Forging shops need small presses loaded without a person standing at the die. A builder of forging cells wants a floor-standing, twin-arm Cartesian loading robot that takes the finished part out with one arm and sets the next blank in with the other. It works in front of the press, among scale, oil mist and heat. Blanks arrive upright, oily or hot from the furnace.

The shop's crane carries dies over the robot, so nothing may stand above it. Die sets differ in height and position, and old floors are uneven. If power or air fails, no arm may sink and no blank may fall.

The cell's own cabinet holds the drives and controller. The maker is a small machine builder working to order. It has no tooling for cast or moulded pieces and can't cut gears.

| Need | Target or limit |
|---|---|
| Yearly volume | 60 |
| Load on each arm | 5 kg steel blank, 69 to 70 mm across, 165 mm tall |
| Travel along the press, up, and into it | at least 500, 200 and 500 mm |
| Gripping height above floor | 950 to 1150 mm |
| Furthest grip beyond the front feet | at least 700 mm |
| Part out and next blank in, arms clear again | 6 s at most |
| Repeatability at the blank | 0.5 mm |
| Length along the press, moving parts included | 2.3 m at most |
| Height, moving parts included | 2.0 m at most |
| Mass | 650 kg at most |
| Supply | 220 V servo drives, 4.5 kW rated in all; 24 V; air at 0.6 MPa |
| Floor | up to 20 mm out of level; M16 anchors |

## Design

**One part out, one blank in**

The 6 s sets the layout. The arms must enter the die one after the other, with only a short sideways step between them. Two separate carriages would let each arm move alone, but they need a second traverse drive and could collide. I put both arms on one carriage. Each module is about 300 mm wide from saddle to column cover, so a pitch of 400 leaves 100 for hoses and hands. The swap uses 400 of the travel. A stroke of 600, 520 of it between the limit switches, leaves 120 for different die sets.

An overhead beam would keep the floor free, but the crane rules it out. The axes therefore stack from the floor: a bed with its top at 680, a carriage, two columns, and an arm through a saddle on each column.

For the reach I compare a telescopic arm with a single beam that slides through its saddle. The telescope is short behind, but it puts a second set of guides close to the heat. I take the sliding beam and accept that its tail and cable chain sweep to about 1.4 m behind the bed's centre line. That space has to be fenced.

**What the axes must push**

I tally 280 kg on the traverse with both blanks, 66 kg on each lift and 37 kg on each reach.

*Traverse.* A ball screw of 10 mm lead would have to turn at 5400 rpm for 900 mm/s, too fast for a screw this long. A rack has no such limit. The 1.5 kW servo gives 4.77 N m; through 10:1 on a 60 mm pinion that is 4.77 × 10 × 0.95 / 0.030 = 1510 N. Accelerating at 4 m/s² asks 280 × 4 = 1120 N, or about 1420 N with the rotor's inertia. The drive rides on the carriage. A push screw sets its mesh and takes the teeth's parting force.

*Lift.* Here the screw wins, because it turns the weight into little torque: 66 × 9.81 × 0.010 / 2π = 1.03 N m. A 750 W servo gives 2.39 N m, or 1350 N at the nut, and 500 mm/s at 3000 rpm. Its brake holds 3.2 N m, three times the load.

*Reach.* The same motor size through 5:1 on a 40 mm pinion gives 2.39 × 5 × 0.95 / 0.020 = 568 N, against 37 × 8 = 296 N at 8 m/s², or about 490 N with the rotor's inertia.

At full reach the blank hangs 1280 mm from the saddle's middle, which makes 63 N m. The arm's own mass, some 430 mm out, adds 135 N m. The lift blocks stand 130 apart on two rails, so each takes about 200 / 0.13 / 2 = 770 N sideways, which is little for size 25.

The arm is a 60 × 80 × 5 tube screwed and dowelled to a 150 × 15 plate. Over the 1160 mm from front guide block to blank, 50 N bends the pair by about 0.12 mm. The tube alone would bend 0.33 mm.

**Holding an oily blank with no air**

A 50 mm cylinder at 0.6 MPa pushes 1178 N. Pressing straight on lever tails of 53 mm, with the vees 140 mm out, it would give 589 × 53 / 140 = 223 N a finger. Short toggle links between crosshead and tails raise that to an estimated 445 N after friction. The vees enclose 66 mm when shut empty, so a 69 mm blank still leaves stroke. Serrations along the flanks resist vertical slip. I estimate 340 N of hold against 121 N in the hardest lift stop; both need a test.

A pilot-operated check valve sits in the cylinder's own port, so a burst tube can't open the jaws. The fingers are 316 steel on thin stainless spacers, which slow the heat on its way to the greased bronze pivots.

Every servo has a spring-applied brake. Hydraulic absorbers end the traverse and the reaches. The traverse's moving mass brings ½ × 280 × 0.9² = 113 J, and an estimated 144 J with its rotor, against a rating of 210 J. That holds only with the drive's torque off: at its peak of 4500 N over the 25 mm stroke it adds 113 J, 257 J in all. A reach likewise comes to 70 J against 59 J. Larger absorbers, or a torque limit that acts near the stops, must be settled before release. Polyurethane bumpers end the lifts. A limit switch stands a braking distance ahead of each stop.

**Plates, tubes and no castings**

At 60 a year, without tooling for castings, the stand is welded from 60 mm square tube in S235, and the bed and most of the moving structure are 6061 plate. The mass limit decides against steel plate: bed and carriage alone would gain about 130 kg. The router cuts each pair of rail seats in one set-up, with a wall for the rail to lie against, so the rails come out parallel without fitting.

Welding moves the stand, so its three seats for the bed's supports carry spare stock and are faced afterwards in one set-up. A pedestal and cradle carry the far end of the bed; a pad on the portal carries the near end. Two shims on that pad are ground until the bed lies untwisted.

Two round dowels in two round holes bind at jig tolerances. The second of most pairs is therefore a diamond pin, or stands in a slot where the pair is far apart. Covers are stainless sheet, and pleated bellows cover the bed and the upper side of the arms. Hot scale and oil can set the usual coated fabric alight, and PVC frames would soften, so the arms' front bellows are aluminised aramid on glass-epoxy frames. Even with cloth 1.5 thick, 56 layers and 27 frames of 1 fold up to 111 mm; 120 is left for them with the arm pressed back into its absorber. Rails, screws, racks, gearboxes and servos are bought.

**Cables that follow three axes**

A large chain runs from a tray behind the bed to a post on the carriage. Cables climb behind each column's cover, cross its top in a second chain to the saddle, and follow the arm's tail in a third. Air tubes and sensor leads then run inside the beam to the gripper. One lubricator feeds the ball nuts, the reach racks and the traverse and front reach blocks. The traverse rack, the other guide blocks and the levers are greased by hand.

**Building it, and getting back in**

The stand is levelled first, then pedestal, cradle and bed go on. The carriage follows with its drive. Each column is built on the bench, all but its motor and slotted guard, and dowelled down. The ball nut's flange is tightened only after the rails have set the housing's place. The saddle closes round the beam; its roof then slides across the rack with the reach drive until backlash is 0.1 mm at most. The slotted guard on each column draws out upward with the arm in place, and each gripper comes off with four screws, once its two air tubes and sensor lead are unplugged.

**Against the press shop's list**

The jaw springs, the cure for the end stops and any longer lift are still missing from the model that follows; they can't wait until after its release.

- Volume: met; no piece made in the shop needs a mould or a casting pattern.
- Load: met for the drives; the grip is to be tested.
- Travel: met, 520, 220 and 540 mm between the limit switches.
- Gripping height: reached with the robot set 10 mm lower on its jack screws than drawn, 942 to 1162 mm between the limit switches. Lifting the part out isn't shown at the top: from 1150 only 12 mm is left, where the exchange counts 100. The buyer must say what lift the highest die needs, and the stroke must grow to suit.
- Furthest grip: met, about 745 mm beyond the feet at the limit switch.
- Exchange: met on paper. Four 500 mm reaches take 2.3 s, four 100 mm lifts 1.3 s, one 400 mm step 0.7 s and two grips 0.5 s, 4.8 s in all.
- Repeatability: to be tested. Rack backlash takes 0.1 mm, and the bed's free span of 985 mm between cradle and pad is the place I trust least; its sag and twist under the moving carriage have to be worked out.
- Length: met, about 2.0 m with the chain at its furthest.
- Height: met, about 1.75 m with a lift at its top.
- Mass: met by estimate, 550 kg; to be weighed.
- Supply: met, 1.5 + 4 × 0.75 = 4.5 kW, with nothing to spare.
- Floor: met. The jack screws allow 78 mm down and 110 mm up, and the feet take M16 anchors.
- Lost power or air: not met yet for the grip; all to be tested with the supply off. The lift brakes hold three times the load; the grip depends on tight seals in cylinder and check valve. Seals leak in time, so each gripper must get a spring that keeps the jaws shut on the blank with the cylinder vented. Its force and its place have to be worked out, and the cylinder must open the jaws against it.
- Heat: to be tested, the front bellows with hot scale and oil on them. The pivot grease is the weak spot; how warm it gets with furnace-hot blanks in the jaws must be calculated first.
- Scale and oil mist: not shown for the lifts and reaches. The slots in the lifts' guards leave rails and screws exposed, and the reach rails lie bare under the arms; if a trial shows that the wipers don't keep them clean, the slots need sealing strips and the reach rails need covers.

design.py (build123d, millimetres) builds the pieces and their assembly, and ends with product, the parts list, where each made piece names the folder of its shop programs. Its other words: bodies: what moves as one, the first standing still; joins: how the copies of a body hold; joints: a tree, each at 0 in the pose drawn; stops: copies that meet at the end of a range; loops: pins that close a linkage; couples: gears, screws, belts and cables; cables: drawn only; order: each copy with the way it comes from, and how far; show: about six seconds of the product at work; slings: cloth or cord fast to two bodies; carries: the load of its use; yearly: how many are made in a year; spec: the ratings, loads, sizes and flows of such a product; drives: what moves each axis; tools: tool points with their payload. Part 1 of 5:

FILE: design.py
"""Twin-arm Cartesian loading robot: one traverse, two lifts, two reaches and two air grippers on a welded stand."""

import math
from collections import Counter, defaultdict
from contextlib import contextmanager
from dataclasses import dataclass, replace

from build123d import *


RIGHT, LEFT, BACK, FRONT, UP, DOWN = (1, 0, 0), (-1, 0, 0), (0, 1, 0), (0, -1, 0), (0, 0, 1), (0, 0, -1)
ORIGIN = (0, 0, 0)


def both(size):
    return -size, size


def span(middle, size):
    return middle - size / 2, middle + size / 2


def row(middle, pitch, count):
    return [middle + pitch * (k - (count - 1) / 2) for k in range(count)]


def grid(*axes):
    xs, ys, zs = (a if isinstance(a, (list, tuple)) else [a] for a in axes)
    return [(x, y, z) for x in xs for y in ys for z in zs]


def square(circle, z):
    """Four points on a bolt circle, at 45 degrees to the axes."""
    return grid(both(circle / 8**0.5), both(circle / 8**0.5), z)


def point(frame, at):
    return (frame * Pos(*at)).position


def heading(frame, way):
    return point(frame, way) - frame.position


def facing(at, along, up):
    return Plane(at, x_dir=along, z_dir=up).location


# ---------------------------------------------------------------- Screws (ISO 4762, class 12.9, all set with threadlocker; holes to ISO 273)
PITCH = {3: 0.5, 4: 0.7, 5: 0.8, 6: 1, 8: 1.25, 10: 1.5, 20: 2.5}
CLEAR = {3: 3.4, 4: 4.5, 5: 5.5, 6: 6.6, 8: 9, 10: 11}
COUNTERBORE = {4: 8, 5: 9.5, 6: 11, 8: 14.5, 10: 17.5}
HEAD = {3: 5.5, 4: 7, 5: 8.5, 6: 10, 8: 13, 10: 16}
KEY = {3: 2.5, 4: 3, 5: 4, 6: 5, 8: 6, 10: 8}
CLINCH = {4: (5.4, 7.9), 5: (6.4, 8.7)}  # shank and body of self-clinching nuts
SET_SCREW = (5, 8)  # ISO 4026
LEAD_IN = 0.5
DIAMOND_LAND, DIAMOND_PLAY = 0.25, 0.04  # a diamond pin's two lands, as a share of its diameter, and their play: it takes up 0.08 each way in the holes' distance
DIAMOND_TIGHT = 0.04  # its shank's interference in the aluminium, which keeps the lands from turning
EDGE_BREAK = 0.3  # on the cut edges of large sheets, plates and sections
DOWEL_SLIP = 2  # a dowel's slot is so much longer than it is wide (H7)


class Pattern:
    def moved(self, *frames):
        return [replace(self, at=[tuple(point(f, p)) for p in self.at], way=tuple(heading(f, self.way))) for f in frames]

    def lifted(self, height):
        return [Vector(p) + Vector(self.way) * height for p in self.at]


@dataclass(frozen=True)
class Screws(Pattern):
    """A set of like screws. at: points on the tapped face; way: toward the heads; grip: what they clamp; sunk: counterbore."""

    d: float
    length: float
    at: list
    way: tuple
    grip: float
    sunk: float = 0

    def threads(self, depth):
        return [dict(male=False, d=self.d, pitch=PITCH[self.d], **{"from": list(a), "to": list(b)}) for a, b in zip(self.lifted(0), self.lifted(-depth))]


@dataclass(frozen=True)
class Dowels(Pattern):
    """A set of like dowels (ISO 2338 m6 in H7), half in each piece. at: points on the joint face; way: out of the piece that they are pressed into."""

    d: float
    length: float
    at: list
    way: tuple
    slotted: bool = False  # a pair far apart: the second meets a slot

    @property
    def depth(self):
        return self.length / 2 + 1.5

    @property
    def second(self):
        """The second dowel's place on the joint face, x along the line of the two."""
        first, second = map(Vector, self.at)
        return Plane(second, x_dir=second - first, z_dir=self.way)


# ---------------------------------------------------------------- Bought units, to catalogue sizes
@dataclass(frozen=True)
class Guide:
    """Profile rail with square blocks (HGR / HGH..CA); along x, the rail's foot on z = 0."""

    rail_w: float
    rail_h: float
    pitch: float
    holes: int
    end: float
    rail_screw: tuple  # thread, length, counterbore depth
    block_l: float
    block_w: float
    height: float
    block_holes: tuple  # along, across, thread, depth
    shoulder: float  # height of the datum wall that the rail is pushed against

    @property
    def length(self):
        return self.pitch * (self.holes - 1) + 2 * self.end

    @property
    def rail_screws(self):
        d, length, sunk = self.rail_screw
        return Screws(d, length, grid(row(0, self.pitch, self.holes), 0, 0), UP, self.rail_h, sunk)

    def block_screws(self, length=0, grip=0, sunk=0):
        along, across, d, _ = self.block_holes
        return Screws(d, length, grid(span(0, along), span(0, across), self.height), UP, grip, sunk)


@dataclass(frozen=True)
class Servo:
    """AC servo with a spring-applied brake; flange face on z = 0, shaft down, sockets toward -y."""

    frame: float
    length: float
    pilot: float
    shaft: tuple  # diameter, length
    screws: Screws
    power_z: float

    @property
    def sockets(self):
        return [(0, -self.frame / 2 - SOCKET / 2, z) for z in (self.power_z, self.length - 16)]


@dataclass(frozen=True)
class Gearbox:
    """Planetary gearbox with a round output face on z = 0, shaft down."""

    d: float
    length: float
    pilot: tuple  # diameter, height
    collar: tuple  # diameter, height of the shaft's shoulder
    shaft: tuple  # diameter, length, key width, key height above the shaft
    screws: Screws
    servo: Servo
    ratio: float


@dataclass(frozen=True)
class Absorber:
    """Self-compensating hydraulic shock absorber with a threaded body; along x, the face of its cap on x = 0."""

    d: float
    stroke: float
    length: float
    nut: tuple  # flats, height
    z: float  # its axis above the stop's underside
    stop_x: float  # the stop's face, on which the lock nut bears


SOCKET, SERVO_PILOT_H, SERVO_FLANGE = 22, 3, 10
TRAVERSE_GUIDE = Guide(28, 26, 80, 19, 25, (8, 30, 12), 97, 60, 45, (40, 40, 8, 10), 4)  # size 30
LIFT_GUIDE = Guide(23, 22, 60, 9, 20, (6, 25, 9), 84, 48, 40, (35, 35, 6, 8), 4)  # size 25
REACH_GUIDE = Guide(20, 17.5, 60, 18, 20, (5, 20, 8.5), 78, 44, 30, (36, 32, 5, 6), 3.5)  # size 20
TRAVERSE_SERVO = Servo(100, 200, 95, (19, 45), Screws(8, 25, square(115, 0), UP, SERVO_FLANGE), 55)  # 1.5 kW
LIFT_SERVO = Servo(80, 200, 70, (19, 35), Screws(5, 20, square(90, 0), UP, SERVO_FLANGE), 134)  # 750 W
REACH_SERVO = replace(LIFT_SERVO, length=165, power_z=100)  # 750 W
TRAVERSE_GEARBOX = Gearbox(120, 135, (90, 5), (40, 12), (32, 70, 10, 3), Screws(8, 20, square(108, 0), DOWN, 15, 8.5), TRAVERSE_SERVO, 10)  # size 120 on taper rollers: 4.8 kN at the teeth against 9 rated
REACH_GEARBOX = Gearbox(80, 100, (60, 3), (25, 6), (20, 40, 6, 2.5), Screws(6, 20, square(70, 0), DOWN, 15, 6.5), REACH_SERVO, 5)  # size 80
MODULE, RACK_TEETH, BACKLASH, TRAVERSE_RACK, REACH_RACK = 2, 120, 0.1, 24, 20  # racks 24 x 24 and 20 x 20
TRAVERSE_TEETH, REACH_TEETH = 30, 20
TRAVERSE_HUB_D, REACH_HUB_D, PINION_PLAY = 50, 35, 0.02  # H7 on h7: each pinion is pushed on over its key by hand
RACK_L = RACK_TEETH * MODULE * math.pi
RACK_HOLE_X, TRAVERSE_RACK_HOLE_Y, REACH_RACK_HOLE_Y = row(0, 125, 6), -14, -10
SEAT_SPARE, SEAT_R, RAIL_CHAMFER, BLOCK_SHOULDER = 2, 6.5, 1, 5  # rails and blocks lie against one wall of their seats

# ---------------------------------------------------------------- Strokes
TRAVERSE, LIFT, REACH, GRIP = 600, 250, 600, 12
REACH_BACK = (0, 25)
TRAVERSE_BRAKING, LIFT_BRAKING, REACH_BRAKING = 40, 15, 30  # limit switch to end stop; from full speed the drives stop in 32, 10 and 26
PAYLOAD = 5  # kg: a steel blank of 70 x 165

# ---------------------------------------------------------------- Stand
TUBE, TUBE_WALL, TUBE_R, CAP_T = 60, 5, 8, 4
POST_X, SIDE_Y, TIER_Z = (-750, 830), (-190, 310), (130, 215)
STAND_Z, PORTAL_Z = TIER_Z[0] - TUBE / 2, 620
LONG_L, CROSS_L = POST_X[1] - POST_X[0] - TUBE, SIDE_Y[1] - SIDE_Y[0] - TUBE
POST_L, STUB_L = PORTAL_Z - CAP_T - STAND_Z, TIER_Z[1] + TUBE / 2 - CAP_T - STAND_Z
CROSS_AT = [(POST_X[0], TIER_Z[0]), (POST_X[0], TIER_Z[1]), (-620, TIER_Z[0]), (40, TIER_Z[0]), (POST_X[1], TIER_Z[0]), (POST_X[1], PORTAL_Z - TUBE / 2)]
FILLER_T, LONG_FILLER_L, FILLER_L, FILLER_X = TIER_Z[1] - TIER_Z[0] - TUBE, 275, 60, (-268, 60)
BRACE, BRACE_HOLE_PITCH, BRACE_TOP, BRACE_ANGLE = (360, 40, 8), 160, (POST_X[1], 455), 57
CORNER_PLATE, CORNER_PLATE_X = (116, 145, 8), -782
LUG_W, LUG_T, LUG_Z, LONG_LUG, SHORT_LUG, LUG_HOLE_D = 70, 15, 108, 120, 65, 12
JACK_D, JACK_L, NUT_H, THIN_NUT_H, NUT_AF = 20, 260, 18, 10, 30
FOOT_T, FOOT_W, ANCHOR_D = 12, 85, 18  # anchor holes for M16
FRONT_FACE, REAR_FACE = SIDE_Y[0] - TUBE / 2, SIDE_Y[1] + TUBE / 2
JACKS = [  # root of the lug, its direction and reach, the foot plate and its direction
    ((-685, FRONT_FACE), -90, LONG_LUG, "Corner foot", -45),
    ((90, FRONT_FACE), -90, LONG_LUG, "Foot", -81),
    ((845, FRONT_FACE), -90, LONG_LUG, "Foot", -90),
    ((POST_X[0], REAR_FACE), 90, SHORT_LUG, "Foot", -90),
    ((70, REAR_FACE), 90, SHORT_LUG, "Foot", -90),
    ((POST_X[1] + TUBE / 2, 290), 0, SHORT_LUG, "Long foot", 142),
]

# ---------------------------------------------------------------- Bed and what carries it
BED_L, BED_W, BED_T, BED_TOP = 1800, 440, 20, 680
BED_Z = BED_TOP - BED_T
PEDESTAL = Pos(-655, 30, 258)  # middle of the pedestal's underside; it is rigid, with no swivel inside
SEAT_STOCK, COLLAR_STOCK = 2, 20  # block and packer are faced after welding, in one set-up with the portal pad, and the collar true to its base
BLOCK, BLOCK_WALL, BLOCK_R, BLOCK_X = (140, 212, 100), 12, 15, 25  # narrow enough to be held for facing
PACKER, PACKER_X = (60, 340, 13), POST_X[0] - PEDESTAL.position.X
BASE_T, PILLAR_D, PILLAR_WALL, PILLAR_L, COLLAR_D, COLLAR_T = 20, 114, 6, 135, 180, 17
COLLAR_FLATS = 150  # it is held by them for facing
PACKER_SCREWS = Screws(10, 30, grid(PACKER_X, both(120), 0), UP, BASE_T)
BLOCK_SCREWS = Screws(10, 30, grid(65, both(80), 0), UP, BASE_T)
COLLAR_SCREWS = Screws(10, 35, square(148, BASE_T + PILLAR_L + COLLAR_T), UP, 20)
CRADLE_Z, CRADLE_FLOOR_T, CRADLE_T, CRADLE_Y = 430, 20, 12, 165
CRADLE_FLOOR_X, CRADLE_X, CRADLE_STEP_Z, CRADLE_FLANGE_W = (-760, -440), (-700, -225), 505, 52
CRADLE_MID = sum(CRADLE_X) / 2
CRADLE_FLANGE_AT = [Pos(CRADLE_MID, 0, BED_Z) * Rot(0, 0, turn) for turn in (0, 180)]
CRADLE_SCREWS = Screws(8, 25, grid(row(0, 92, 5), 188, 0), DOWN, CRADLE_T)
CHEEK_CAP_SCREWS = [Screws(10, 12, grid([-560, -505], -CRADLE_Y, 477), FRONT, 0),  # they cap the threads for lifting eyes and pipe clips
                    Screws(6, 12, grid([-385, -290], -CRADLE_Y, 620) + grid(-440, -CRADLE_Y, 505), FRONT, 0)]
FLANGE_STOCK, PAD_STOCK, SHIM_T, SHIM_GAP = 15, 40, 2, 10  # flanges and pad are faced after welding; each shim is ground until the bed lies untwisted
PAD_X, PAD_W, PAD_TOP = (760, 860), 400, BED_Z - SHIM_T
PAD_SCREWS = Screws(10, 25, grid(sum(PAD_X) / 2, [-175, -70, 70, 175], PAD_TOP), UP, SHIM_T + BED_T, 11)
SHIM_AT = [Pos(sum(PAD_X) / 2, 0, PAD_TOP + SHIM_T / 2) * Rot(turn, 0, 0) for turn in (0, 180)]
LOCK_BLOCK, LOCK_Y, LOCK_Z, LOCK_T = 40, -180, 520, 15  # block and plate only gusset the overhang of the pad, and lock nothing that moves
LOCK_BLOCK_SCREWS = Screws(10, 30, [(PAD_X[0], LOCK_Y, 550)], LEFT, LOCK_T)
LOCK_PAD_SCREWS = Screws(10, 30, grid(PAD_X[0], [LOCK_Y, -130], 640), LEFT, LOCK_T)
RIB, RIB_X, RIB_Y = (40, 15), (-215, 725), 195
RIB_AT = [Pos(0, y, BED_Z) for y in both(RIB_Y)]
RIB_SCREWS = Screws(8, 30, grid(row(255, 90, 10), 0, 0), DOWN, RIB[1])
END_T, END_H = 12, 112
END_AT = [Rot(0, 0, turn) * Pos(BED_L / 2 - END_T, 0, BED_TOP) for turn in (0, 180)]
END_SCREWS = Screws(6, 35, grid(END_T / 2, [-190, -65, 65, 190], 0), DOWN, BED_T)
UPRIGHT, UPRIGHT_Y = (60, 12, 460), -108
UPRIGHT_SCREWS = Screws(8, 20, grid(END_T, UPRIGHT_Y, [30, 75]), RIGHT, UPRIGHT[1])
TRAVERSE_RAIL_Y, TRAVERSE_BLOCK_X = 140, 350
TRAVERSE_RAIL_AT = [Pos(0, y, BED_TOP - TRAVERSE_GUIDE.shoulder) for y in both(TRAVERSE_RAIL_Y)]
TRAVERSE_BLOCK_AT = [rail * Pos(x, 0, 0) for rail in TRAVERSE_RAIL_AT for x in both(TRAVERSE_BLOCK_X)]
DRIVE_X, DRIVE_Y, RACK_BAR = 312, 60, (750, 20, 16)
TRAVERSE_RACK_AT = Pos(DRIVE_X, DRIVE_Y - MODULE * TRAVERSE_TEETH / 2, BED_TOP - TRAVERSE_GUIDE.shoulder + RACK_BAR[2])
TRAVERSE_RACK_SCREWS = Screws(6, 45, grid(RACK_HOLE_X, TRAVERSE_RACK_HOLE_Y, -RACK_BAR[2]), UP, TRAVERSE_RACK + RACK_BAR[2], 7)

# ---------------------------------------------------------------- End stops: origin on the face of the bumper or absorber, +x away from the striker
BUMPER_D, BUMPER_L, BUMPER_Z, BUMPER_STUD = 25, 20, 17, (8, 10)  # on the lifts
STOP = (45, 25, 30)
STOP_SCREWS = Screws(6, 45, grid([41, 57], 0, 0), UP, STOP[2])
ABSORBER_PITCH, ABSORBER_CAP = 1.5, 8
TRAVERSE_ABSORBER = Absorber(25, 25, 140, (32, 8), 19, 45)  # 210 J; at full speed the carriage brings 144 J, and is stopped with 7 kN
REACH_ABSORBER = Absorber(20, 15, 96, (24, 6), 30, 47)  # 59 J; an arm brings 44 J, and is stopped with 3.7 kN
TRAVERSE_STOP = (60, 70, 35)
TRAVERSE_STOP_MID = TRAVERSE_ABSORBER.stop_x + TRAVERSE_STOP[0] / 2
TRAVERSE_STOP_SCREWS = Screws(8, 40, grid(span(TRAVERSE_STOP_MID, 40), both(24), 0), UP, TRAVERSE_STOP[2], 8.5)
TRAVERSE_STOP_DOWELS = Dowels(10, 24, grid(TRAVERSE_STOP_MID, both(24), 0), UP)
REACH_STOP, REACH_STOP_WALL, REACH_STOP_FOOT = (73, 28, 45), 20, 15
REACH_STOP_DOWELS = Dowels(8, 20, [(95, 0, 0)], UP)
REACH_STOP_SCREWS = Screws(6, 20, grid(span(REACH_STOP_DOWELS.at[0][0], 30), 0, 0), UP, REACH_STOP_FOOT, 6)
SWITCH_D, SWITCH_L, SWITCH_GAP, SWITCH_NUT = 12, 30, 2, (17, 4)  # M12 x 1; the striker passes across its face, and the thread sets the gap
STRIKER, TRAVERSE_STRIKER = (50, 30, 40), (70, 60, 37)  # each covers its switch to the end of the absorber's stroke
TRAVERSE_STOP_Y = -60
TRAVERSE_STOP_AT = [facing((s * (TRAVERSE + TRAVERSE_STRIKER[0]) / 2, TRAVERSE_STOP_Y, BED_TOP), (s, 0, 0), UP) for s in both(1)]

# ---------------------------------------------------------------- Carriage
CARRIAGE_L, CARRIAGE_W, CARRIAGE_T = 910, 430, 25
CARRIAGE_Z = BED_TOP - TRAVERSE_GUIDE.shoulder + TRAVERSE_GUIDE.height
CARRIAGE_TOP = CARRIAGE_Z + CARRIAGE_T
CARRIAGE_SCREWS = TRAVERSE_GUIDE.block_screws(25, CARRIAGE_T, 9).moved(*TRAVERSE_BLOCK_AT)
DATUM_D = 10  # the front blocks are pushed against two pins under the carriage
DATUM_DOWELS = [Dowels(DATUM_D, 24, [(x, -TRAVERSE_RAIL_Y - (TRAVERSE_GUIDE.block_w + DATUM_D) / 2, CARRIAGE_Z)], DOWN) for x in both(TRAVERSE_BLOCK_X)]
TRAVERSE_STRIKER_AT = Pos(0, TRAVERSE_STOP_Y, CARRIAGE_Z)
TRAVERSE_SWITCH_AT = [Pos(point(at, (-TRAVERSE_BRAKING, 0, 0)).X, TRAVERSE_STOP_Y, CARRIAGE_Z - TRAVERSE_STRIKER[2] - SWITCH_GAP) for at in TRAVERSE_STOP_AT]
TRAVERSE_STRIKER_SCREWS = Screws(8, 30, grid(both(15), both(21), 0), UP, CARRIAGE_T, 9)
TRAVERSE_STRIKER_DOWELS = Dowels(10, 24, grid(0, both(12), 0), DOWN)
DRIVE_PLATE, PINION_HOLE_D, DRIVE_SLOT = (120, 168, 15), 76, 4  # the push screw sets the mesh, and takes the teeth's parting force
DRIVE_AT = Pos(DRIVE_X, DRIVE_Y, CARRIAGE_TOP + DRIVE_PLATE[2])
CLAMP_WASHER, END_WASHER, END_SCREW = (23, 8.4, 4), (40, 8), (8, 20)  # DIN 6340 washers bridge the slots; the end washer draws the pinion against the shaft's shoulder
END_HEAD_D, END_THREAD_L = 17.9, 16  # the end screw is countersunk (ISO 10642), so that it clears the bed
DRIVE_SCREWS = Screws(8, 35, grid(both(45), both(70), -DRIVE_PLATE[2]), UP, DRIVE_PLATE[2] + CLAMP_WASHER[2])
PINION_END = -TRAVERSE_GEARBOX.shaft[1] - 1
PUSH_BLOCK, PUSH_GAP, PUSH_L = (48, 15, 20), 6, 30
PUSH_BLOCK_AT = Pos(295, DRIVE_Y + DRIVE_PLATE[1] / 2 + PUSH_GAP + PUSH_BLOCK[1] / 2, CARRIAGE_TOP)
PUSH_BLOCK_SCREWS = Screws(6, 30, grid(both(16), 0, 0), UP, PUSH_BLOCK[2])
PUSH_SCREWS = Screws(6, PUSH_L, [(0, PUSH_BLOCK[1] / 2, 10)], BACK, PUSH_L - PUSH_BLOCK[1] - PUSH_GAP)
SKIRT_T, SKIRT_Z, EDGE_Z = 2, (BED_TOP + 3, CARRIAGE_TOP), CARRIAGE_Z + CARRIAGE_T / 2
SKIRT_GAP = 0.5  # to the carriage flange at each end
SKIRT_AT = [Rot(0, 0, turn) * Pos(0, -CARRIAGE_W / 2, EDGE_Z) for turn in (0, 180)]
SKIRT_SCREWS = Screws(5, 12, grid([-410, 350], 0, 0), FRONT, SKIRT_T)
SKIRT_HOLES, SKIRT_HOLE_D = grid([382, 413], 0, 0), 4.5
DISTRIBUTOR, DISTRIBUTOR_X, DISTRIBUTOR_PORTS = (100, 20, 36), -85, row(0, 15, 5)
DISTRIBUTOR_HOLES = grid(both(42), 0, 0)
SKIRT_MID_SCREWS = Screws(5, 12, [(DISTRIBUTOR_X + x, 0, 0) for x, _, _ in DISTRIBUTOR_HOLES], FRONT, SKIRT_T)
OIL_HOLES, OIL_HOLE_D = [(-432, -201), (432, -201), (-115, 100), (-100, 100)], 9
FLANGE_T, FLANGE_TOP = 3, 800
FLANGE_AT = [Rot(0, 0, turn) * Pos(CARRIAGE_L / 2, 0, 0) for turn in (0, 180)]
FLANGE_SCREWS = Screws(5, 12, grid(0, [-170, 0, 170], EDGE_Z), RIGHT, FLANGE_T)
HOOD_X, HOOD_Y, HOOD_TOP, HOOD_TAB, SHEET_T = (242, 382), (-30, 190), 1112, 24, 1.5
HOOD_WINDOW_Y, HOOD_WINDOW_Z, HOOD_TAB_END = (-8, 165), (926, 982), HOOD_X[1] - 12
HOOD_LEAD_W, HOOD_LEAD_Z = 36, (996, 1100)
HOOD_SCREWS = Screws(5, 12, grid([265, 350], [HOOD_Y[0] - 15, HOOD_Y[1] + 15], CARRIAGE_TOP), UP, SHEET_T)

# ---------------------------------------------------------------- Bellows: along +x from 0, open below
FOLD, FOLD_PITCH, FABRIC_T, CUFF, BELLOWS_FLANGE_T, CLAMP_T = 15, 15.5, 1.5, 10, 2, 6
STIFFENER_T, STIFFENER_PLAY = 1, 0.1  # a frame in each pleat slides on the bed or the arm plate, and carries the cover clear of the rack
BED_BELLOWS_L, BED_BELLOWS_Z, BED_CLAMP_Z = BED_L / 2 - END_T - CARRIAGE_L / 2 - FLANGE_T, (BED_TOP + 4, 795), 783
BED_CLAMP, BED_CLAMP_Y = (410, 16), both(185)
END_CLAMP_SCREWS = Screws(5, 20, grid(-BELLOWS_FLANGE_T, BED_CLAMP_Y, BED_CLAMP_Z - BED_TOP), RIGHT, END_T + BELLOWS_FLANGE_T)
FLANGE_CLAMP_SCREWS = Screws(5, 10, grid(FLANGE_T + BELLOWS_FLANGE_T, BED_CLAMP_Y, BED_CLAMP_Z), LEFT, FLANGE_T + BELLOWS_FLANGE_T)

# ---------------------------------------------------------------- Column: origin on the screw's axis, on top of the foot
ARM_PITCH = 400
COLUMN_X, COLUMN_Y, COLUMN_FOOT_T = (166, 166 - ARM_PITCH), 10, 25
COLUMN_AT = [Pos(x, COLUMN_Y, CARRIAGE_TOP + COLUMN_FOOT_T) for x in COLUMN_X]
COLUMN_H, COLUMN_D, SIDE_X, SIDE_T, TOP_T = 698, 340, (-41, 72), 15, 20
SPINE_X, SPINE_Y, SPINE_H = (34, 54), COLUMN_D / 2 - SIDE_T, COLUMN_H - TOP_T
SPINE_MID = sum(SPINE_X) / 2
COLUMN_FOOT_X, COLUMN_FOOT_W = (-212, 74), 390
COLUMN_SCREWS = Screws(10, 45, grid([-166, -76, 22], both(183), -COLUMN_FOOT_T), UP, COLUMN_FOOT_T)
COLUMN_DOWELS = Dowels(12, 30, grid(-120, both(70), -COLUMN_FOOT_T), UP)  # pressed into blind holes of the carriage
SPINE_FOOT_SCREWS = Screws(8, 35, grid(SPINE_MID, [-130, -65, 65, 130], 0), DOWN, COLUMN_FOOT_T, 9)
SPINE_FOOT_DOWELS = Dowels(8, 20, grid(SPINE_MID, both(145), 0), DOWN, slotted=True)
SIDE_FOOT_SCREWS = [Screws(8, 35, [(-15, s * (SPINE_Y + SIDE_T / 2), 0)], DOWN, COLUMN_FOOT_T, 9) for s in both(1)]
SIDE_SCREWS = [Screws(8, 30, grid(SPINE_MID, s * SPINE_Y, [124, 404]), (0, s, 0), SIDE_T) for s in both(1)]
SIDE_TOP_SCREWS = [Screws(8, 30, [(SPINE_MID, s * SPINE_Y, SPINE_H + TOP_T / 2)], (0, s, 0), SIDE_T) for s in both(1)]
TOP_SCREWS = Screws(8, 25, grid(SPINE_MID, [-112, -58, 112], SPINE_H), UP, TOP_T, 9)
TOP_DOWELS = Dowels(8, 20, grid(SPINE_MID, both(76), SPINE_H), UP)  # with the supports' dowels they put the motor in line with the screw
COVER_SCREWS = Screws(5, 12, grid(SIDE_X[1], both(SPINE_Y + SIDE_T / 2), row(354, 210, 4)), RIGHT, SHEET_T)
GUARD_SCREWS = Screws(5, 12, grid(SIDE_X[0], both(SPINE_Y + SIDE_T / 2), [45, 610, 670]), LEFT, SHEET_T)
GUARD_BAR = (15, 150, 25)  # holds the two tongues of the guard
GUARD_BAR_SCREWS = Screws(6, 30, grid(SIDE_X[0] + GUARD_BAR[0] / 2, both(30), 0), DOWN, COLUMN_FOOT_T, 7)
GUARD_TONGUE_SCREWS = replace(GUARD_SCREWS, at=grid(SIDE_X[0], both(50), GUARD_BAR[2] / 2))
SADDLE_Z, LIFT_RAIL_Y, LIFT_BLOCK_PITCH = 327, 100, 130
LIFT_RAIL_AT = [facing((SPINE_X[0] + LIFT_GUIDE.shoulder, y, SADDLE_Z), UP, LEFT) for y in both(LIFT_RAIL_Y)]
LIFT_BLOCK_AT = [rail * Pos(x, 0, 0) for rail in LIFT_RAIL_AT for x in span(0, LIFT_BLOCK_PITCH)]
SCREW_D, LEAD, JOURNAL_D, STUB_D = 25, 10, 20, 17  # ball screw 2510
SUPPORT_W, SUPPORT_H, SUPPORT_EAR = 88, 60, 50  # BK20 and BF20, 34 centre height
FLOATING_Z, FIXED_Z, LOCKNUT_H, SCREW_TOP, COUPLING_Z = (35, 61), (565, 600), 13, 648, (620, 686)
FLOATING_SCREWS = Screws(8, 55, grid(SPINE_X[0], both(35), sum(FLOATING_Z) / 2), LEFT, SUPPORT_EAR, 9)
FIXED_SCREWS = replace(FLOATING_SCREWS, at=grid(SPINE_X[0], both(35), span(sum(FIXED_Z) / 2, 19)))
FLOATING_DOWELS, FIXED_DOWELS = (Dowels(6, 14, grid(SPINE_X[0], both(20), sum(zs) / 2), LEFT) for zs in (FLOATING_Z, FIXED_Z))
NUT_D, NUT_L, NUT_FLANGE, NUT_FLOAT = 40, 85, (62, 48, 12), 0.5  # the nut finds the screw's line before its flange is tightened
HOUSING, HOUSING_NECK = (54, 120, 50), 60
HOUSING_Z = span(SADDLE_Z, HOUSING[2])
NUT_SCREWS = Screws(6, 25, square(51, HOUSING_Z[0]), DOWN, NUT_FLANGE[2])
LIFT_STOP_Y = 47
LIFT_STOP_AT = [facing((SPINE_X[0], LIFT_STOP_Y, SADDLE_Z + s * (LIFT + HOUSING[2]) / 2), (0, 0, s), LEFT) for s in both(1)]
LIFT_SWITCH_AT = [facing((HOUSING[0] / 2 + SWITCH_GAP, LIFT_STOP_Y, point(at, (-LIFT_BRAKING, 0, 0)).Z), UP, LEFT) for at in LIFT_STOP_AT]
ENTRY_Z, SPINE_WINDOW_Y, SPINE_WINDOW_Z, MOTOR_LEAD_Y = (60, 140), (50, 100), (600, 660), (105, 135)  # cable ways
SPLITTER, SPLITTER_HOLES = (90, 28, 15), grid(both(38), 0, 0)
SPLITTER_SCREWS = Screws(4, 16, SPLITTER_HOLES, UP, SPLITTER[2], 4)
COLUMN_SPLITTER_AT, COVER_SLOT = facing((SPINE_X[1], -38, 385), UP, RIGHT), (25, 68)
TIE_Z = (108, 156)

# ---------------------------------------------------------------- Saddle and arm: origin on the arm's centre line, under its plate
ARM_W, ARM_T, ARM_Y, ARM_END_T, ARM_H = 150, 15, (-623, 713), 12, 138
SADDLE_IN, SADDLE_L, BACK_T, OUTER_T, SHELF_T, ROOF_T, RISER = 78, 330, 15, 12, 20, 15, (42, 60, 200)
BLOCK_FACE_X = SPINE_X[0] + LIFT_GUIDE.shoulder - LIFT_GUIDE.height
SADDLE_UP = 26  # middle of the lift blocks above the arm's underside
SADDLE = Pos(BLOCK_FACE_X - RISER[0] - BACK_T - SADDLE_IN, 0, SADDLE_Z - SADDLE_UP)  # in the column
IN_SADDLE = SADDLE.inverse()
SHELF_TOP, ROOF_Z, BACK_Z = REACH_GUIDE.shoulder - REACH_GUIDE.height, ARM_H - ROOF_T, -77
SHELF_MID, SADDLE_X = SHELF_TOP - SHELF_T / 2, (-SADDLE_IN - OUTER_T, SADDLE_IN + BACK_T)
BACK_MID, OUTER_MID = SADDLE_IN + BACK_T / 2, -SADDLE_IN - OUTER_T / 2
RISER_FACE = LIFT_GUIDE.height + RISER[0]  # above the rail's foot
LIFT_BLOCK_SCREWS = LIFT_GUIDE.block_screws(35, RISER[0], 14)
RISER_SCREWS = Screws(8, 20, grid(row(0, 55, 4), 0, RISER_FACE), UP, BACK_T, 8.5)
RISER_DOWELS = Dowels(8, 20, grid(both(55), 0, RISER_FACE), UP)  # in the front riser only, so that the rear one finds its own rail
SADDLE_SCREWS, SADDLE_DOWELS = RISER_SCREWS.moved(*[IN_SADDLE * at for at in LIFT_RAIL_AT]), RISER_DOWELS.moved(IN_SADDLE * LIFT_RAIL_AT[0])
HOUSING_SCREWS = Screws(6, 20, grid(SADDLE_X[1], both(19), span(SADDLE_UP, 28)), LEFT, BACK_T, 6.5)
SHELF_SCREWS = Screws(8, 25, grid(SADDLE_IN, [-150, -50, 50, 150], SHELF_MID), RIGHT, BACK_T, 8.5)
SHELF_DOWELS = Dowels(8, 20, grid(SADDLE_IN, both(125), SHELF_MID), LEFT)
SHELF_HOLES, SHELF_HOLE = grid(both(40), -SADDLE_L / 2, SHELF_MID), (4, 8)
OUTER_SCREWS = Screws(6, 25, grid(-SADDLE_IN, [-155, -50, 50, 155], SHELF_MID), LEFT, OUTER_T)
ROOF_SCREWS = [Screws(6, 25, grid(x, [-140, -30, 140], ROOF_Z), UP, ROOF_T) for x in (OUTER_MID, BACK_MID)]
ROOF_SLOT = 1  # the roof slides across the rack with its drive, which sets the mesh
SADDLE_END_SCREWS = [Screws(5, 12, grid([OUTER_MID, BACK_MID], s * SADDLE_L / 2, [35, 95]), (0, s, 0), FLANGE_T) for s in both(1)]
REACH_RAIL_X, REACH_BLOCK_Y = 50, 120
REACH_RAIL_AT = [facing((x, 0, REACH_GUIDE.shoulder), BACK, DOWN) for x in both(REACH_RAIL_X)]
REACH_BLOCK_AT = [rail * Pos(x, 0, 0) for rail in REACH_RAIL_AT for x in both(REACH_BLOCK_Y)]
REACH_BLOCK_SCREWS = REACH_GUIDE.block_screws(25, SHELF_T).moved(*REACH_BLOCK_AT)
BEAM, BEAM_WALL, ACCESS_D = (60, 80), 5, 11.5
BEAM_TOP = ARM_T + BEAM[1]
BEAM_SCREWS = Screws(6, 16, grid(13, row(sum(ARM_Y) / 2, 170, 8), ARM_T), UP, BEAM_WALL)
BEAM_DOWELS = Dowels(6, 14, grid(-13, span(sum(ARM_Y) / 2, 1000), ARM_T), UP, slotted=True)
REACH_DRIVE_Y, RIVET_NUT = 50, (9, 14)  # the dowels of rack and beam keep the rack in line with the rails
REACH_RACK_AT = Pos(0, REACH_DRIVE_Y, BEAM_TOP) * Rot(0, 0, -90)
REACH_RACK_SCREWS = Screws(6, 25, grid(RACK_HOLE_X, REACH_RACK_HOLE_Y, 0), UP, REACH_RACK, 7)
REACH_RACK_DOWELS = Dowels(6, 14, grid(both(250), REACH_RACK_HOLE_Y, 0), DOWN, slotted=True)
REACH_DRIVE_AT = Pos(MODULE * REACH_TEETH / 2, REACH_DRIVE_Y, ARM_H)
PINION_LOCK_AT = (0, REACH_GEARBOX.shaft[0] / 2 + REACH_GEARBOX.shaft[3], -18)  # in the gearbox's frame: a set screw in the pinion's hub bears on the key
REACH_STRIKER_AT = facing((SADDLE_IN, -60, ARM_T + 23), BACK, RIGHT)
REACH_STRIKER_SCREWS, REACH_STRIKER_DOWELS = Screws(6, 20, grid(both(16), 0, 0), UP, BACK_T, 7), Dowels(8, 20, [ORIGIN], DOWN)
REACH_STOP_AT = [facing((46, REACH_STRIKER_AT.position.Y + s * (REACH + STRIKER[0]) / 2, ARM_T), (0, s, 0), UP) for s in both(1)]
REACH_SWITCH_AT = [facing((SADDLE_IN - STRIKER[2] - SWITCH_GAP, point(at, (-REACH_BRAKING, 0, 0)).Y, 34), BACK, RIGHT) for at in REACH_STOP_AT]
ROOF_DISTRIBUTOR_AT = Pos(12, -150, ARM_H)
RACK_OIL_AT, NUT_OIL_AT, SADDLE_OIL_D = (-12, -85, ROOF_Z), (64, 0, SADDLE_UP + HOUSING[2] / 2 + 4), 7
ROOF_DISTRIBUTOR_SCREWS = Screws(5, 45, DISTRIBUTOR_HOLES, UP, DISTRIBUTOR[2])
ARM_BELLOWS_Z, ARM_CLAMP_HOLES = (ARM_T + 3, ARM_H - 1), [(x, 116) for x in both(53)]
ARM_OPENING = [(-62, 0), (-62, 88), (-30, 122), (30, 122), (62, 88), (62, 0)]  # the beam's way through frames and flanges
GUIDE_X, GUIDE_Z = BEAM[0] / 2 + 0.5, (66, 120)  # above the stops, the stiffeners slide along the beam's sides
STIFFENER_OPENING = [(ARM_OPENING[-1][0], 0), (ARM_OPENING[-1][0], GUIDE_Z[0]), (GUIDE_X, GUIDE_Z[0]), (GUIDE_X, GUIDE_Z[1])]
STIFFENER_OPENING += [(-x, z) for x, z in STIFFENER_OPENING[::-1]]

# Arm ends: origin on the end plate's inner face, +y outward
ARM_END_AT = [Pos(0, ARM_Y[0], 0) * Rot(0, 0, 180), Pos(0, ARM_Y[1], 0)]
PLUG_L, PLUG_PLAY, DUCT, DUCT_Z = 25, 0.4, (38, 22), 52
PLUG_SCREWS = [Screws(6, 16, [(s * (BEAM[0] / 2 - BEAM_WALL - PLUG_PLAY / 2), -PLUG_L / 2, 30)], (s, 0, 0), BEAM_WALL + PLUG_PLAY / 2) for s in both(1)]
END_PLATE_SCREWS = Screws(6, 20, grid(both(28), 0, ARM_T / 2), BACK, ARM_END_T, 6.5)
END_PLUG_SCREWS = replace(END_PLATE_SCREWS, at=grid(both(14), 0, 77))
NOSE_CLAMP_SCREWS = Screws(5, 20, [(x, -BELLOWS_FLANGE_T, z) for x, z in ARM_CLAMP_HOLES], BACK, ARM_END_T + BELLOWS_FLANGE_T)
SADDLE_CLAMP_SCREWS = Screws(5, 10, [(x, FLANGE_T + BELLOWS_FLANGE_T, z) for x, z in ARM_CLAMP_HOLES], FRONT, FLANGE_T + BELLOWS_FLANGE_T)
SADDLE_END_AT = [Pos(0, -SADDLE_L / 2, 0) * Rot(0, 0, 180), Pos(0, SADDLE_L / 2, 0)]

# ---------------------------------------------------------------- Gripper: origin on the end plate's outer face, +y toward the work
OUTSIDE = Pos(0, ARM_END_T, 0)
GRIP_Z, GRIP_PLATE_T, GRIP_IN, CHEEK_T, MOUNT_W, MOUNT_T = (-12, 88), 20, 38, 10, 140, 12
GRIP_MID, GRIP_ROOM = sum(GRIP_Z) / 2, (GRIP_Z[0] + GRIP_PLATE_T, GRIP_Z[1] - GRIP_PLATE_T)
GRIP_PLATE_MID = (GRIP_Z[0] + GRIP_PLATE_T / 2, GRIP_Z[1] - GRIP_PLATE_T / 2)
GRIP_L, SOLE_L, NOTCH_Y, NOTCH_H, BRIDGE_Y, BRIDGE_T = 185, 235, 105, 48, (150, 222), 15
MOUNT_X, MOUNT_Z = 59, (25, 70)  # tool face: four M8, and a dowel and a diamond pin of 6
MOUNT_SCREWS = Screws(8, 22, grid(both(MOUNT_X), 0, MOUNT_Z), BACK, MOUNT_T)
MOUNT_DOWELS = Dowels(6, 14, grid(both(MOUNT_X), 0, sum(MOUNT_Z) / 2), BACK)
GRIP_BACK_SCREWS = [Screws(6, 20, grid(both(24), MOUNT_T, z), FRONT, MOUNT_T, 6.5) for z in GRIP_PLATE_MID]
CHEEK_AT = [Pos(0, 0, GRIP_MID) * Rot(0, turn, 0) * Pos(0, 0, -GRIP_MID) for turn in (0, 180)]
CHEEK_SCREWS = Screws(6, 16, grid(GRIP_IN, [45, 168], GRIP_PLATE_MID), RIGHT, CHEEK_T, 6.5)
BULKHEAD_Y, CYLINDER, BORE, ROD_D, ROD_END = (82, 97), (65, 57), 50, 16, 116  # compact cylinder, holes to ISO 21287
CYLINDER_BACK, CYLINDER_STEP = BULKHEAD_Y[0] - CYLINDER[1], 3  # sole and top are stepped for it
PORTS, PORT_THREAD, PORT_FITTING, CHECK_VALVE = grid(both(9.5), CYLINDER_BACK, DUCT_Z), (9.73, 0.907, 6), (10, 12), (13, 30)  # G1/8; the first opens the jaws, the second shuts them
BULKHEAD_SCREWS = [Screws(6, 35, grid(both(32), sum(BULKHEAD_Y) / 2, GRIP_ROOM[1]), UP, GRIP_PLATE_T),
                   Screws(6, 25, grid(both(10), sum(BULKHEAD_Y) / 2, GRIP_ROOM[0]), DOWN, GRIP_PLATE_T, 6.5)]
CYLINDER_SCREWS = Screws(6, 70, grid(span(0, 46.5), BULKHEAD_Y[0], span(GRIP_MID, 46.5)), FRONT, CYLINDER[1])  # they pass through the M8 holes of ISO 21287 into the bulkhead
BRIDGE_SCREWS = Screws(6, 35, [(-14, 177, GRIP_ROOM[1]), (0, 160, GRIP_ROOM[1]), (14, 177, GRIP_ROOM[1])], UP, GRIP_PLATE_T)
PIVOT_X, PIVOT_Y, PIVOT, PIVOT_SEAT, PULL_THREAD = 25, 205, (16, 70), 14, (8, 16)  # each pin stands in a blind seat, and is drawn by its thread
PIVOT_LOCKS = grid(both(PIVOT_X), PIVOT_Y + PIVOT[0] / 2, GRIP_ROOM[1] - BRIDGE_T / 2)  # set screws
BUSH_D, BUSH_L, BUSH_FLANGE_D, BUSH_FLANGE_T, BUSH_PLAY, BUSH_TIGHT = 20, 14, 26, 2.4, 0.1, 0.05  # pressing takes half of the play
LEVER_W, LEVER_H, LEVER_TAIL, LEVER_NOSE, TAIL_R, TAIL_STEP = 30, 40, 53, 37, 9, 32
LEVER_Z, LINK_Z = GRIP_ROOM[0] + BUSH_FLANGE_T, 29.5
NIPPLE_Z, NIPPLE = LEVER_Z + LEVER_H / 2, (6, 5)  # the room between a lever's bushes holds grease, with a flush nipple on each side
LINK_L, LINK_W, LINK_T, PIN_D, PIN_L, CROSS_PIN_X = 18, 14, 9.8, 8, 10, 7.2  # toggle links
LINK_BUSH = (10, 8)  # PTFE-lined, to run dry
CROSS_PIN_Y = PIVOT_Y - LEVER_TAIL - math.sqrt(LINK_L**2 - (PIVOT_X - CROSS_PIN_X) ** 2)
CROSSHEAD_Z, CROSSHEAD_T = (16.5, 48), 12
CROSSHEAD_SCREWS = Screws(10, 25, [(0, ROD_END, GRIP_MID)], BACK, CROSSHEAD_T)  # the rod's thread to ISO 21287
JAW_L, JAW_W, JAW_Z, INSULATOR_T, FINGER_T = 26, 42, (-1, 46), 3, 12  # from here on: origin on the lever's pivot
JAW_SCREWS = Screws(8, 30, [(0, LEVER_NOSE, 20)], BACK, JAW_L, 8.5)
JAW_DOWEL_AT, JAW_DOWEL = (0, LEVER_NOSE, 37), (5, 16)
FINGER_TOP, FINGER_HOLE_X = JAW_Z[0] - INSULATOR_T, both(14)
FINGER_SCREWS = Screws(5, 55, grid(FINGER_HOLE_X, LEVER_NOSE + 19, FINGER_TOP), UP, JAW_Z[1] - FINGER_TOP, 5.5)
FINGER_DOWELS, FINGER_DOWEL, FINGER_DOWEL_IN, DOWEL_TIGHT = grid(FINGER_HOLE_X, LEVER_NOSE + 7, JAW_Z[0]), (6, 22), 9, 0.02  # they carry the grip's 54 N m
FINGER_L, FINGER_W, VEE_Y, FINGER_GAP = 175, 22, 140, 38
INSULATOR_WINDOW = (14, 18)
BLANK_D, SQUEEZE = 70, 4  # shut, the vees enclose 4 less than the blank: 445 N a finger after friction, and 3 of stroke left on a blank of 69
VEE_ROOT = PIVOT_X - (BLANK_D - SQUEEZE) / 2**0.5
SERRATION_Z, SERRATION_DEPTH, SERRATION_RUN = row(0, 2.3, 5), 1, (22, 45)  # they bite an oiled blank, and hold 340 N where a hard stop asks 121
FLANKS = [Plane((VEE_ROOT, VEE_Y, FINGER_TOP - FINGER_T / 2), x_dir=(1, s, 0), z_dir=(1, -s, 0)) for s in both(1)]  # x along the flank, z out of it

# ---------------------------------------------------------------- Cable chains, their brackets, and the services
CHAIN_SKIN, CHAIN_FOOT_T, BRACKET_T = 1.5, 3, 5
TRAY_X, TRAY_Y, TRAY_H, TRAY_T, TRAY_ARM_X = (230, 958), (260, 420), 45, 2, (270, 504, 700)
BIG_CHAIN, BIG_PITCH, BIG_CHAIN_Y = (60, 100, 22), 78, 325  # height, width, pivot cap
BIG_CHAIN_START, BIG_CHAIN_ANGLES = (466, BED_Z + TRAY_T + BIG_CHAIN[0] / 2), [0, 0, 0, 0, 0, 47, 88, 130, 165, 165, 165, 180, 180, 180]  # 1092 long, where the stroke asks 922
BIG_PIVOTS = [BIG_CHAIN_START]
for angle in map(math.radians, BIG_CHAIN_ANGLES):
    BIG_PIVOTS.append((BIG_PIVOTS[-1][0] + BIG_PITCH * math.cos(angle), BIG_PIVOTS[-1][1] + BIG_PITCH * math.sin(angle)))
TRAY_HOLE_Y = span(BIG_CHAIN_Y, 76)
TRAY_SCREWS = Screws(6, 16, grid(TRAY_ARM_X, 398, BED_Z), UP, TRAY_T)
TRAY_CHAIN_SCREWS = Screws(6, 16, grid(TRAY_ARM_X[1], TRAY_HOLE_Y, BED_Z), UP, TRAY_T + CHAIN_FOOT_T)
POST_T, POST_FOOT_Y, POST_Y, POST_STEM_X, POST_SHELF_X, POST_SHELF_Y = 8, 160, 228, (385, 425), (355, 520), 398
POST_TOP = BIG_PIVOTS[-1][1] - BIG_CHAIN[0] / 2
POST_SCREWS = Screws(8, 20, grid(sum(POST_STEM_X) / 2, [175, 193], CARRIAGE_TOP), UP, POST_T)
POST_CHAIN_SCREWS = Screws(6, 10, grid(450, TRAY_HOLE_Y, POST_TOP), UP, CHAIN_FOOT_T)

SHIELD_X, SHIELD_Y, SHIELD_H, SHIELD_TAB = (358, 430), (270, 380), 82, 18
SHIELD_SCREWS = Screws(5, 8, grid(sum(SHIELD_X) / 2, [SHIELD_Y[0] - 11, SHIELD_Y[1] + 11], POST_TOP), UP, SHEET_T)
LIFT_CHAIN, LIFT_CHAIN_X, LIFT_CHAIN_Y, LIFT_CHAIN_R, LIFT_ARCH_Z, LIFT_CHAIN_END = (35, 50, 10), -6, 62, 95, 808, 465  # in the column
REACH_CHAIN, REACH_CHAIN_X, REACH_CHAIN_Z, REACH_CHAIN_R, REACH_ARCH_Y, REACH_CHAIN_ENDS = (30, 50, 9), 10, 130, 73, 1152, (800, 172)  # in the saddle
SMALL_PITCH, CHAIN_HOLE_PITCH = 36, 30
CLEAT_Y, CLEAT_H = LIFT_CHAIN_Y + LIFT_CHAIN[0] / 2, 45
CLEAT_SCREWS = Screws(5, 12, grid(span(LIFT_CHAIN_X, CHAIN_HOLE_PITCH), CLEAT_Y + 24, COLUMN_H), UP, BRACKET_T)
CLEAT_CHAIN_SCREWS = Screws(5, 8, grid(span(LIFT_CHAIN_X, CHAIN_HOLE_PITCH), CLEAT_Y, COLUMN_H + 26), FRONT, CHAIN_FOOT_T)
MAST_Y, MAST_TOP = LIFT_CHAIN_Y + 2 * LIFT_CHAIN_R - LIFT_CHAIN[0] / 2, REACH_CHAIN_Z + 2 * REACH_CHAIN_R - REACH_CHAIN[0] / 2
MAST_SCREWS = Screws(6, 16, grid([-5, 55], 145, ARM_H), UP, BRACKET_T)
MAST_LIFT_SCREWS = Screws(5, 8, grid(span(LIFT_CHAIN_X - SADDLE.position.X, CHAIN_HOLE_PITCH), MAST_Y, 184), BACK, CHAIN_FOOT_T)
MAST_REACH_SCREWS = Screws(5, 8, grid(span(REACH_CHAIN_X, CHAIN_HOLE_PITCH), REACH_CHAIN_ENDS[1] + 18, MAST_TOP), UP, CHAIN_FOOT_T)
TAIL = ARM_END_AT[1] * OUTSIDE  # the tail's outer face, in the arm
TAIL_X, TAIL_L, TAIL_TOP = 42, 220, REACH_CHAIN_Z - REACH_CHAIN[0] / 2
TAIL_SCREWS = Screws(8, 16, grid(MOUNT_X, 0, MOUNT_Z), BACK, BRACKET_T)
TAIL_CHAIN_SCREWS = Screws(5, 8, grid(span(REACH_CHAIN_X, CHAIN_HOLE_PITCH), REACH_CHAIN_ENDS[0] + 18 - TAIL.position.Y, TAIL_TOP), UP, CHAIN_FOOT_T)
VALVE, VALVE_AT, TAIL_SPLITTER_AT = (100, 35, 18), facing((TAIL_X - BRACKET_T, 125, 34), BACK, LEFT), facing((TAIL_X - BRACKET_T, 130, 78), BACK, LEFT)
VALVE_SCREWS = Screws(4, 22, grid([-35, 0], 0, 0), UP, VALVE[2])
BOX_X, BOX_Y, BOX_Z, BOX_TAB, DOOR_T, DOOR_TOP = (135, 500), (-168, 32), (455, BED_Z), 26, 2, 634
BOX_SCREWS = [Screws(6, 12, grid(x, [-110, -55], BED_Z), DOWN, SHEET_T) for x in (BOX_X[0] - 16, BOX_X[1] + 16)]
KNOB_AT, KNOB_L, PUMP_LEAD_HOLE, GROMMET_D = (160, BOX_Y[0], 520), 12, (BOX_X[0], -30, 600), 12.5
EARTH_LEAD_HOLE = (470, BOX_Y[1], 600)
DOOR_GAP, DOOR_SWING, VENT_D, VENTS = 0.5, 171.3, 4.5, grid(row(300, 18, 6), BOX_Y[0], (606, 618))  # swung right open, the door meets the front post
HINGE_D, HINGE_L, HINGE_PIN = 8, 25, (5, 10)  # weld-on lift-off hinges
HINGE_AT = [Pos(BOX_X[1] + HINGE_D / 2, BOX_Y[0] - HINGE_D / 2, z) for z in (BOX_Z[0] + HINGE_L, DOOR_TOP - HINGE_L - 5)]
CONDUIT_D, CONDUIT_BORE, CONDUIT_R, GLAND_D, GLAND_L, GLAND_THREAD = 42, 39, 80, 56, 28, 50
CONDUIT_CORNERS = [(BOX_X[1], -8, 545), (720, -8, 545), (720, BIG_CHAIN_Y, 545), *grid(BIG_CHAIN_START[0] - 92, BIG_CHAIN_Y, [545, BED_Z])]
PLUG, PLUG_FLANGE, PLUG_OPENING, PLUG_GLAND = (94, 43, 105), (113, 43, 5), (86, 35), (-61, 0, 50)  # heavy connector, size 16 B
CONNECTOR_SCREWS = Screws(4, 10, grid(both(51.5), both(16), 0), UP, PLUG_FLANGE[2])
BOX_CONNECTOR_AT = [facing((BOX_X[0], y, 545), UP, LEFT) for y in (-132, -74)]  # power; signals
PLUG_HOOD_Z = 29  # the hood begins above the socket's housing
CABINET_PLUG_AT = [facing((-640, y, PLUG[1] / 2), LEFT, FRONT) * Pos(0, 0, -PLUG_HOOD_Z) for y in (45, 155)]  # the harness's free ends, for the cabinet's sockets
BOARD, BOARD_HOLES, STANDOFF = (250, 100, 1.6), grid(row(0, 80, 4), both(45), 0), (4.2, 10)
BOARD_AT = facing((300, BOX_Y[1] - STANDOFF[1], 578), RIGHT, FRONT)
GLAND_AT = [facing(CONDUIT_CORNERS[0], BACK, RIGHT), facing(CONDUIT_CORNERS[-1], BACK, DOWN)]
BOARD_PLUG_Y, BOARD_PLUG_L = 41, 8
CABINET_PLUG_X = {"valve commands": -80, "brake commands": 11, "supply": 72, "signals": 102}  # on the board's upper edge
MACHINE_PLUG_X = {"valves": -90, "pump": -58, "brakes": 11, "far limit": 60, "near limit": 75, "pressure": 90, "splitters": 105}  # on its lower edge
TERMINALS, TERMINAL_WAYS, DIN_RAIL = (234, 68, 48), 45, (276, 35, 7.5)  # finger-safe
TERMINALS_AT = Pos(320, CONDUIT_CORNERS[0][1], BOX_Z[0] + SHEET_T)
TERMINAL_SCREWS = Screws(5, 6, grid(both(128), 0, -SHEET_T), UP, SHEET_T + 1)
EARTH_LUG_T, LOCK_WASHER = 1, (11, 6.4, 0.7)  # M6 ring terminal and DIN 6798 A washer
EARTH_SCREWS, EARTH_STUD, EARTH_NUT = Screws(6, 10, [ORIGIN], UP, EARTH_LUG_T + LOCK_WASHER[2]), (6, 12), (10, 5.2)  # each earth point is masked bare
STAND_EARTH_AT = [facing((PAD_X[0], y, 638), along, LEFT) for y, along in ((100, FRONT), (150, DOWN))]
CARRIAGE_EARTH_AT = facing((440, 190, CARRIAGE_TOP), BACK, UP)
BOX_EARTH_AT, DOOR_EARTH_AT = facing((180, BOX_Y[1] - SHEET_T, 490), UP, FRONT), facing((440, BOX_Y[0], 520), UP, BACK)
AIR_UNIT_AT = Pos(-282, -CRADLE_Y, 492)
AIR_UNIT_SCREWS = Screws(6, 12, grid(both(36), 0, 38), FRONT, 3)
AIR_SIDE, AIR_OUT, AIR_FITTING = 53, 35, (18, 16)
DUMP_VALVE_AT = Pos(0, 2 * CRADLE_Y, 0) * AIR_UNIT_AT * Rot(0, 0, 180)  # on the rear cheek
PRESSURE_SWITCH_TOP = (-15, -AIR_OUT, 60)
LUBRICATOR_AT = Pos(-805, -TRAVERSE_RAIL_Y, BED_Z)
LUBRICATOR_SCREWS = Screws(6, 20, grid(both(64), 0, 0), DOWN, 8)


# ================================================================ Features
def slab(xs, ys, zs, mode=Mode.ADD):
    with Locations((min(xs), min(ys), min(zs))):
        Box(*(max(a) - min(a) for a in (xs, ys, zs)), align=Align.MIN, mode=mode)


def rounds(points, way, d, length, mode=Mode.ADD):
    with Locations(*[Plane(Vector(p), z_dir=Vector(way)).location for p in points]):
        Cylinder(d / 2, length, align=(Align.CENTER, Align.CENTER, Align.MIN), mode=mode)


def holes(points, way, d, depth):
    rounds(points, way, d, depth, Mode.SUBTRACT)


def seats(points, way, d, depth):
    """Reamed or bored holes with a lead-in."""
    holes(points, way, d, depth)
    with Locations(*[Plane(Vector(p), z_dir=Vector(way)).location for p in points]):
        Cone(d / 2 + LEAD_IN, d / 2, LEAD_IN, align=(Align.CENTER, Align.CENTER, Align.MIN), mode=Mode.SUBTRACT)


def clearance(*sets):
    for s in sets:
        holes(s.at, s.way, CLEAR[s.d], s.grip)
        if s.sunk:
            holes(s.lifted(s.grip - s.sunk), s.way, COUNTERBORE[s.d], s.sunk)


def tapped(*sets, depth=None):
    """Threads at their major diameter; blind ones run four pitches past the screw's tip."""
    for s in sets:
        holes(s.at, -Vector(s.way), s.d, depth or math.ceil(s.length - s.grip + s.sunk + 4 * PITCH[s.d]))


def pressed(*sets, depth=None):
    """Reamed holes in the piece that holds the dowels."""
    for s in sets:
        seats(s.at, -Vector(s.way), s.d, depth or s.depth)


def located(*sets, depth=None):
    """Reamed holes, or a hole and a slot, in the piece that is set on the dowels."""
    for s in sets:
        seats(s.at[:1] if s.slotted else s.at, s.way, s.d, depth or s.depth)
        if s.slotted:
            dowel_slot(s.second, s.d, depth or s.depth)


def dowel_slot(mouth, d, depth):
    for width, amount, taper in ((d, depth, 0), (d + 2 * LEAD_IN, LEAD_IN, 45)):
        with BuildSketch(mouth) as slot:
            SlotCenterToCenter(DOWEL_SLIP, width)
        extrude(slot.sketch, amount, taper=taper, mode=Mode.SUBTRACT)


def break_edges(p, t, size, vent_d=0):
    """Chamfers a sheet of thickness t on both sides, along its outline, windows and vents; size 0 leaves it as cut."""
    rims = Counter(e for f in p.faces() if 2 * f.area > t * sum(e.length for e in f.edges()) for e in f.edges() if not e.is_closed or math.isclose(2 * e.radius, vent_d))
    if size:
        chamfer([e for e, faces in rims.items() if faces == 1], size)


def break_ends(p, axis, size):
    """Chamfers both ends of a sawn length; size 0 leaves it as cut."""
    ends = p.faces().filter_by(axis).sort_by(axis)
    if size:
        chamfer(ends[0].edges() + ends[-1].edges(), size)


def window(plane, us, vs, r, depth):
    """A rounded opening, cut to both sides of the plane."""
    with BuildSketch(plane) as opening:
        with Locations((sum(us) / 2, sum(vs) / 2)):
            RectangleRounded(max(us) - min(us), max(vs) - min(vs), r)
    extrude(opening.sketch, depth, both=True, mode=Mode.SUBTRACT)


def outline(plane, corners, r=0):
    with BuildSketch(plane) as shape:
        Polygon(*corners, align=None)
        if r:
            fillet(shape.vertices(), r)
    return shape.sketch


def folded(plane, corners, t, across):
    """Sheet along its middle line, bent at an inside radius of 1.5 t, between two offsets of the plane."""
    with BuildSketch(plane.offset(min(across))) as section:
        with BuildLine():
            FilletPolyline(*corners, radius=2 * t)
        trace(line_width=t)
    extrude(section.sketch, max(across) - min(across), dir=plane.z_dir)


def turned(profile, axis=Axis.Z, mode=Mode.ADD):
    revolve(outline(Plane.XZ, profile), axis, mode=mode)


def stepped(*steps):
    """Profile of a shaft from (diameter, from, to) steps, with lead-ins at both ends."""
    line = [(d / 2, z) for d, a, b in steps for z in (a, b)]
    (r0, z0), (r1, z1) = line[0], line[-1]
    return [(0, z0), (r0 - LEAD_IN, z0), (r0, z0 + LEAD_IN), *line[1:-1], (r1, z1 - LEAD_IN), (r1 - LEAD_IN, z1), (0, z1)]


def seat_across(middle, width):
    return middle - width / 2, middle + width / 2 + SEAT_SPARE


def seat(at, length, width, depth):
    """A pocket whose floor lies on the frame; its wall toward -y is the datum."""
    window(Plane(at).offset(depth), span(0, length + 2 * SEAT_R + 2), seat_across(0, width), SEAT_R, depth)


def rail_seats(g, frames):
    for at in frames:
        seat(at, g.length, g.rail_w, g.shoulder)


def bend(t):
    """Room that a bend takes, from the outer face."""
    return 2.5 * t


ZX = Plane(ORIGIN, x_dir=UP, z_dir=BACK)  # u = z, v = x, offset = y


# ================================================================ Stand
def tube(length, w=TUBE, h=TUBE, wall=TUBE_WALL, r=TUBE_R):
    with BuildSketch() as section:
        RectangleRounded(w, h, r)
        RectangleRounded(w - 2 * wall, h - 2 * wall, r - wall, mode=Mode.SUBTRACT)
    extrude(section.sketch, length)


def make_long_tube():
    with BuildPart() as p:
        tube(LONG_L)
    return p.part


def make_cross_tube():
    with BuildPart() as p:
        tube(CROSS_L)
    return p.part


def make_post(edge=EDGE_BREAK):
    with BuildPart() as p:
        tube(POST_L)
        break_ends(p, Axis.Z, edge)
    return p.part


def make_stub_post():
    with BuildPart() as p:
        tube(STUB_L)
    return p.part


def make_post_cap():
    with BuildPart() as p:
        with BuildSketch():
            RectangleRounded(TUBE, TUBE, TUBE_R)
        extrude(amount=CAP_T)
    return p.part


def make_long_filler():
    with BuildPart() as p:
        slab((0, LONG_FILLER_L), span(0, TUBE), (0, FILLER_T))
    return p.part


def make_filler():
    with BuildPart() as p:
        slab((0, FILLER_L), span(0, TUBE), (0, FILLER_T))
    return p.part


def make_brace(edge=EDGE_BREAK):
    with BuildPart() as p:
        slab(span(0, BRACE[0]), span(0, BRACE[1]), (0, BRACE[2]))
        holes(grid(row(0, BRACE_HOLE_PITCH, 3), 0, 0), UP, CLEAR[8], BRACE[2])
        break_ends(p, Axis.X, edge)
    return p.part
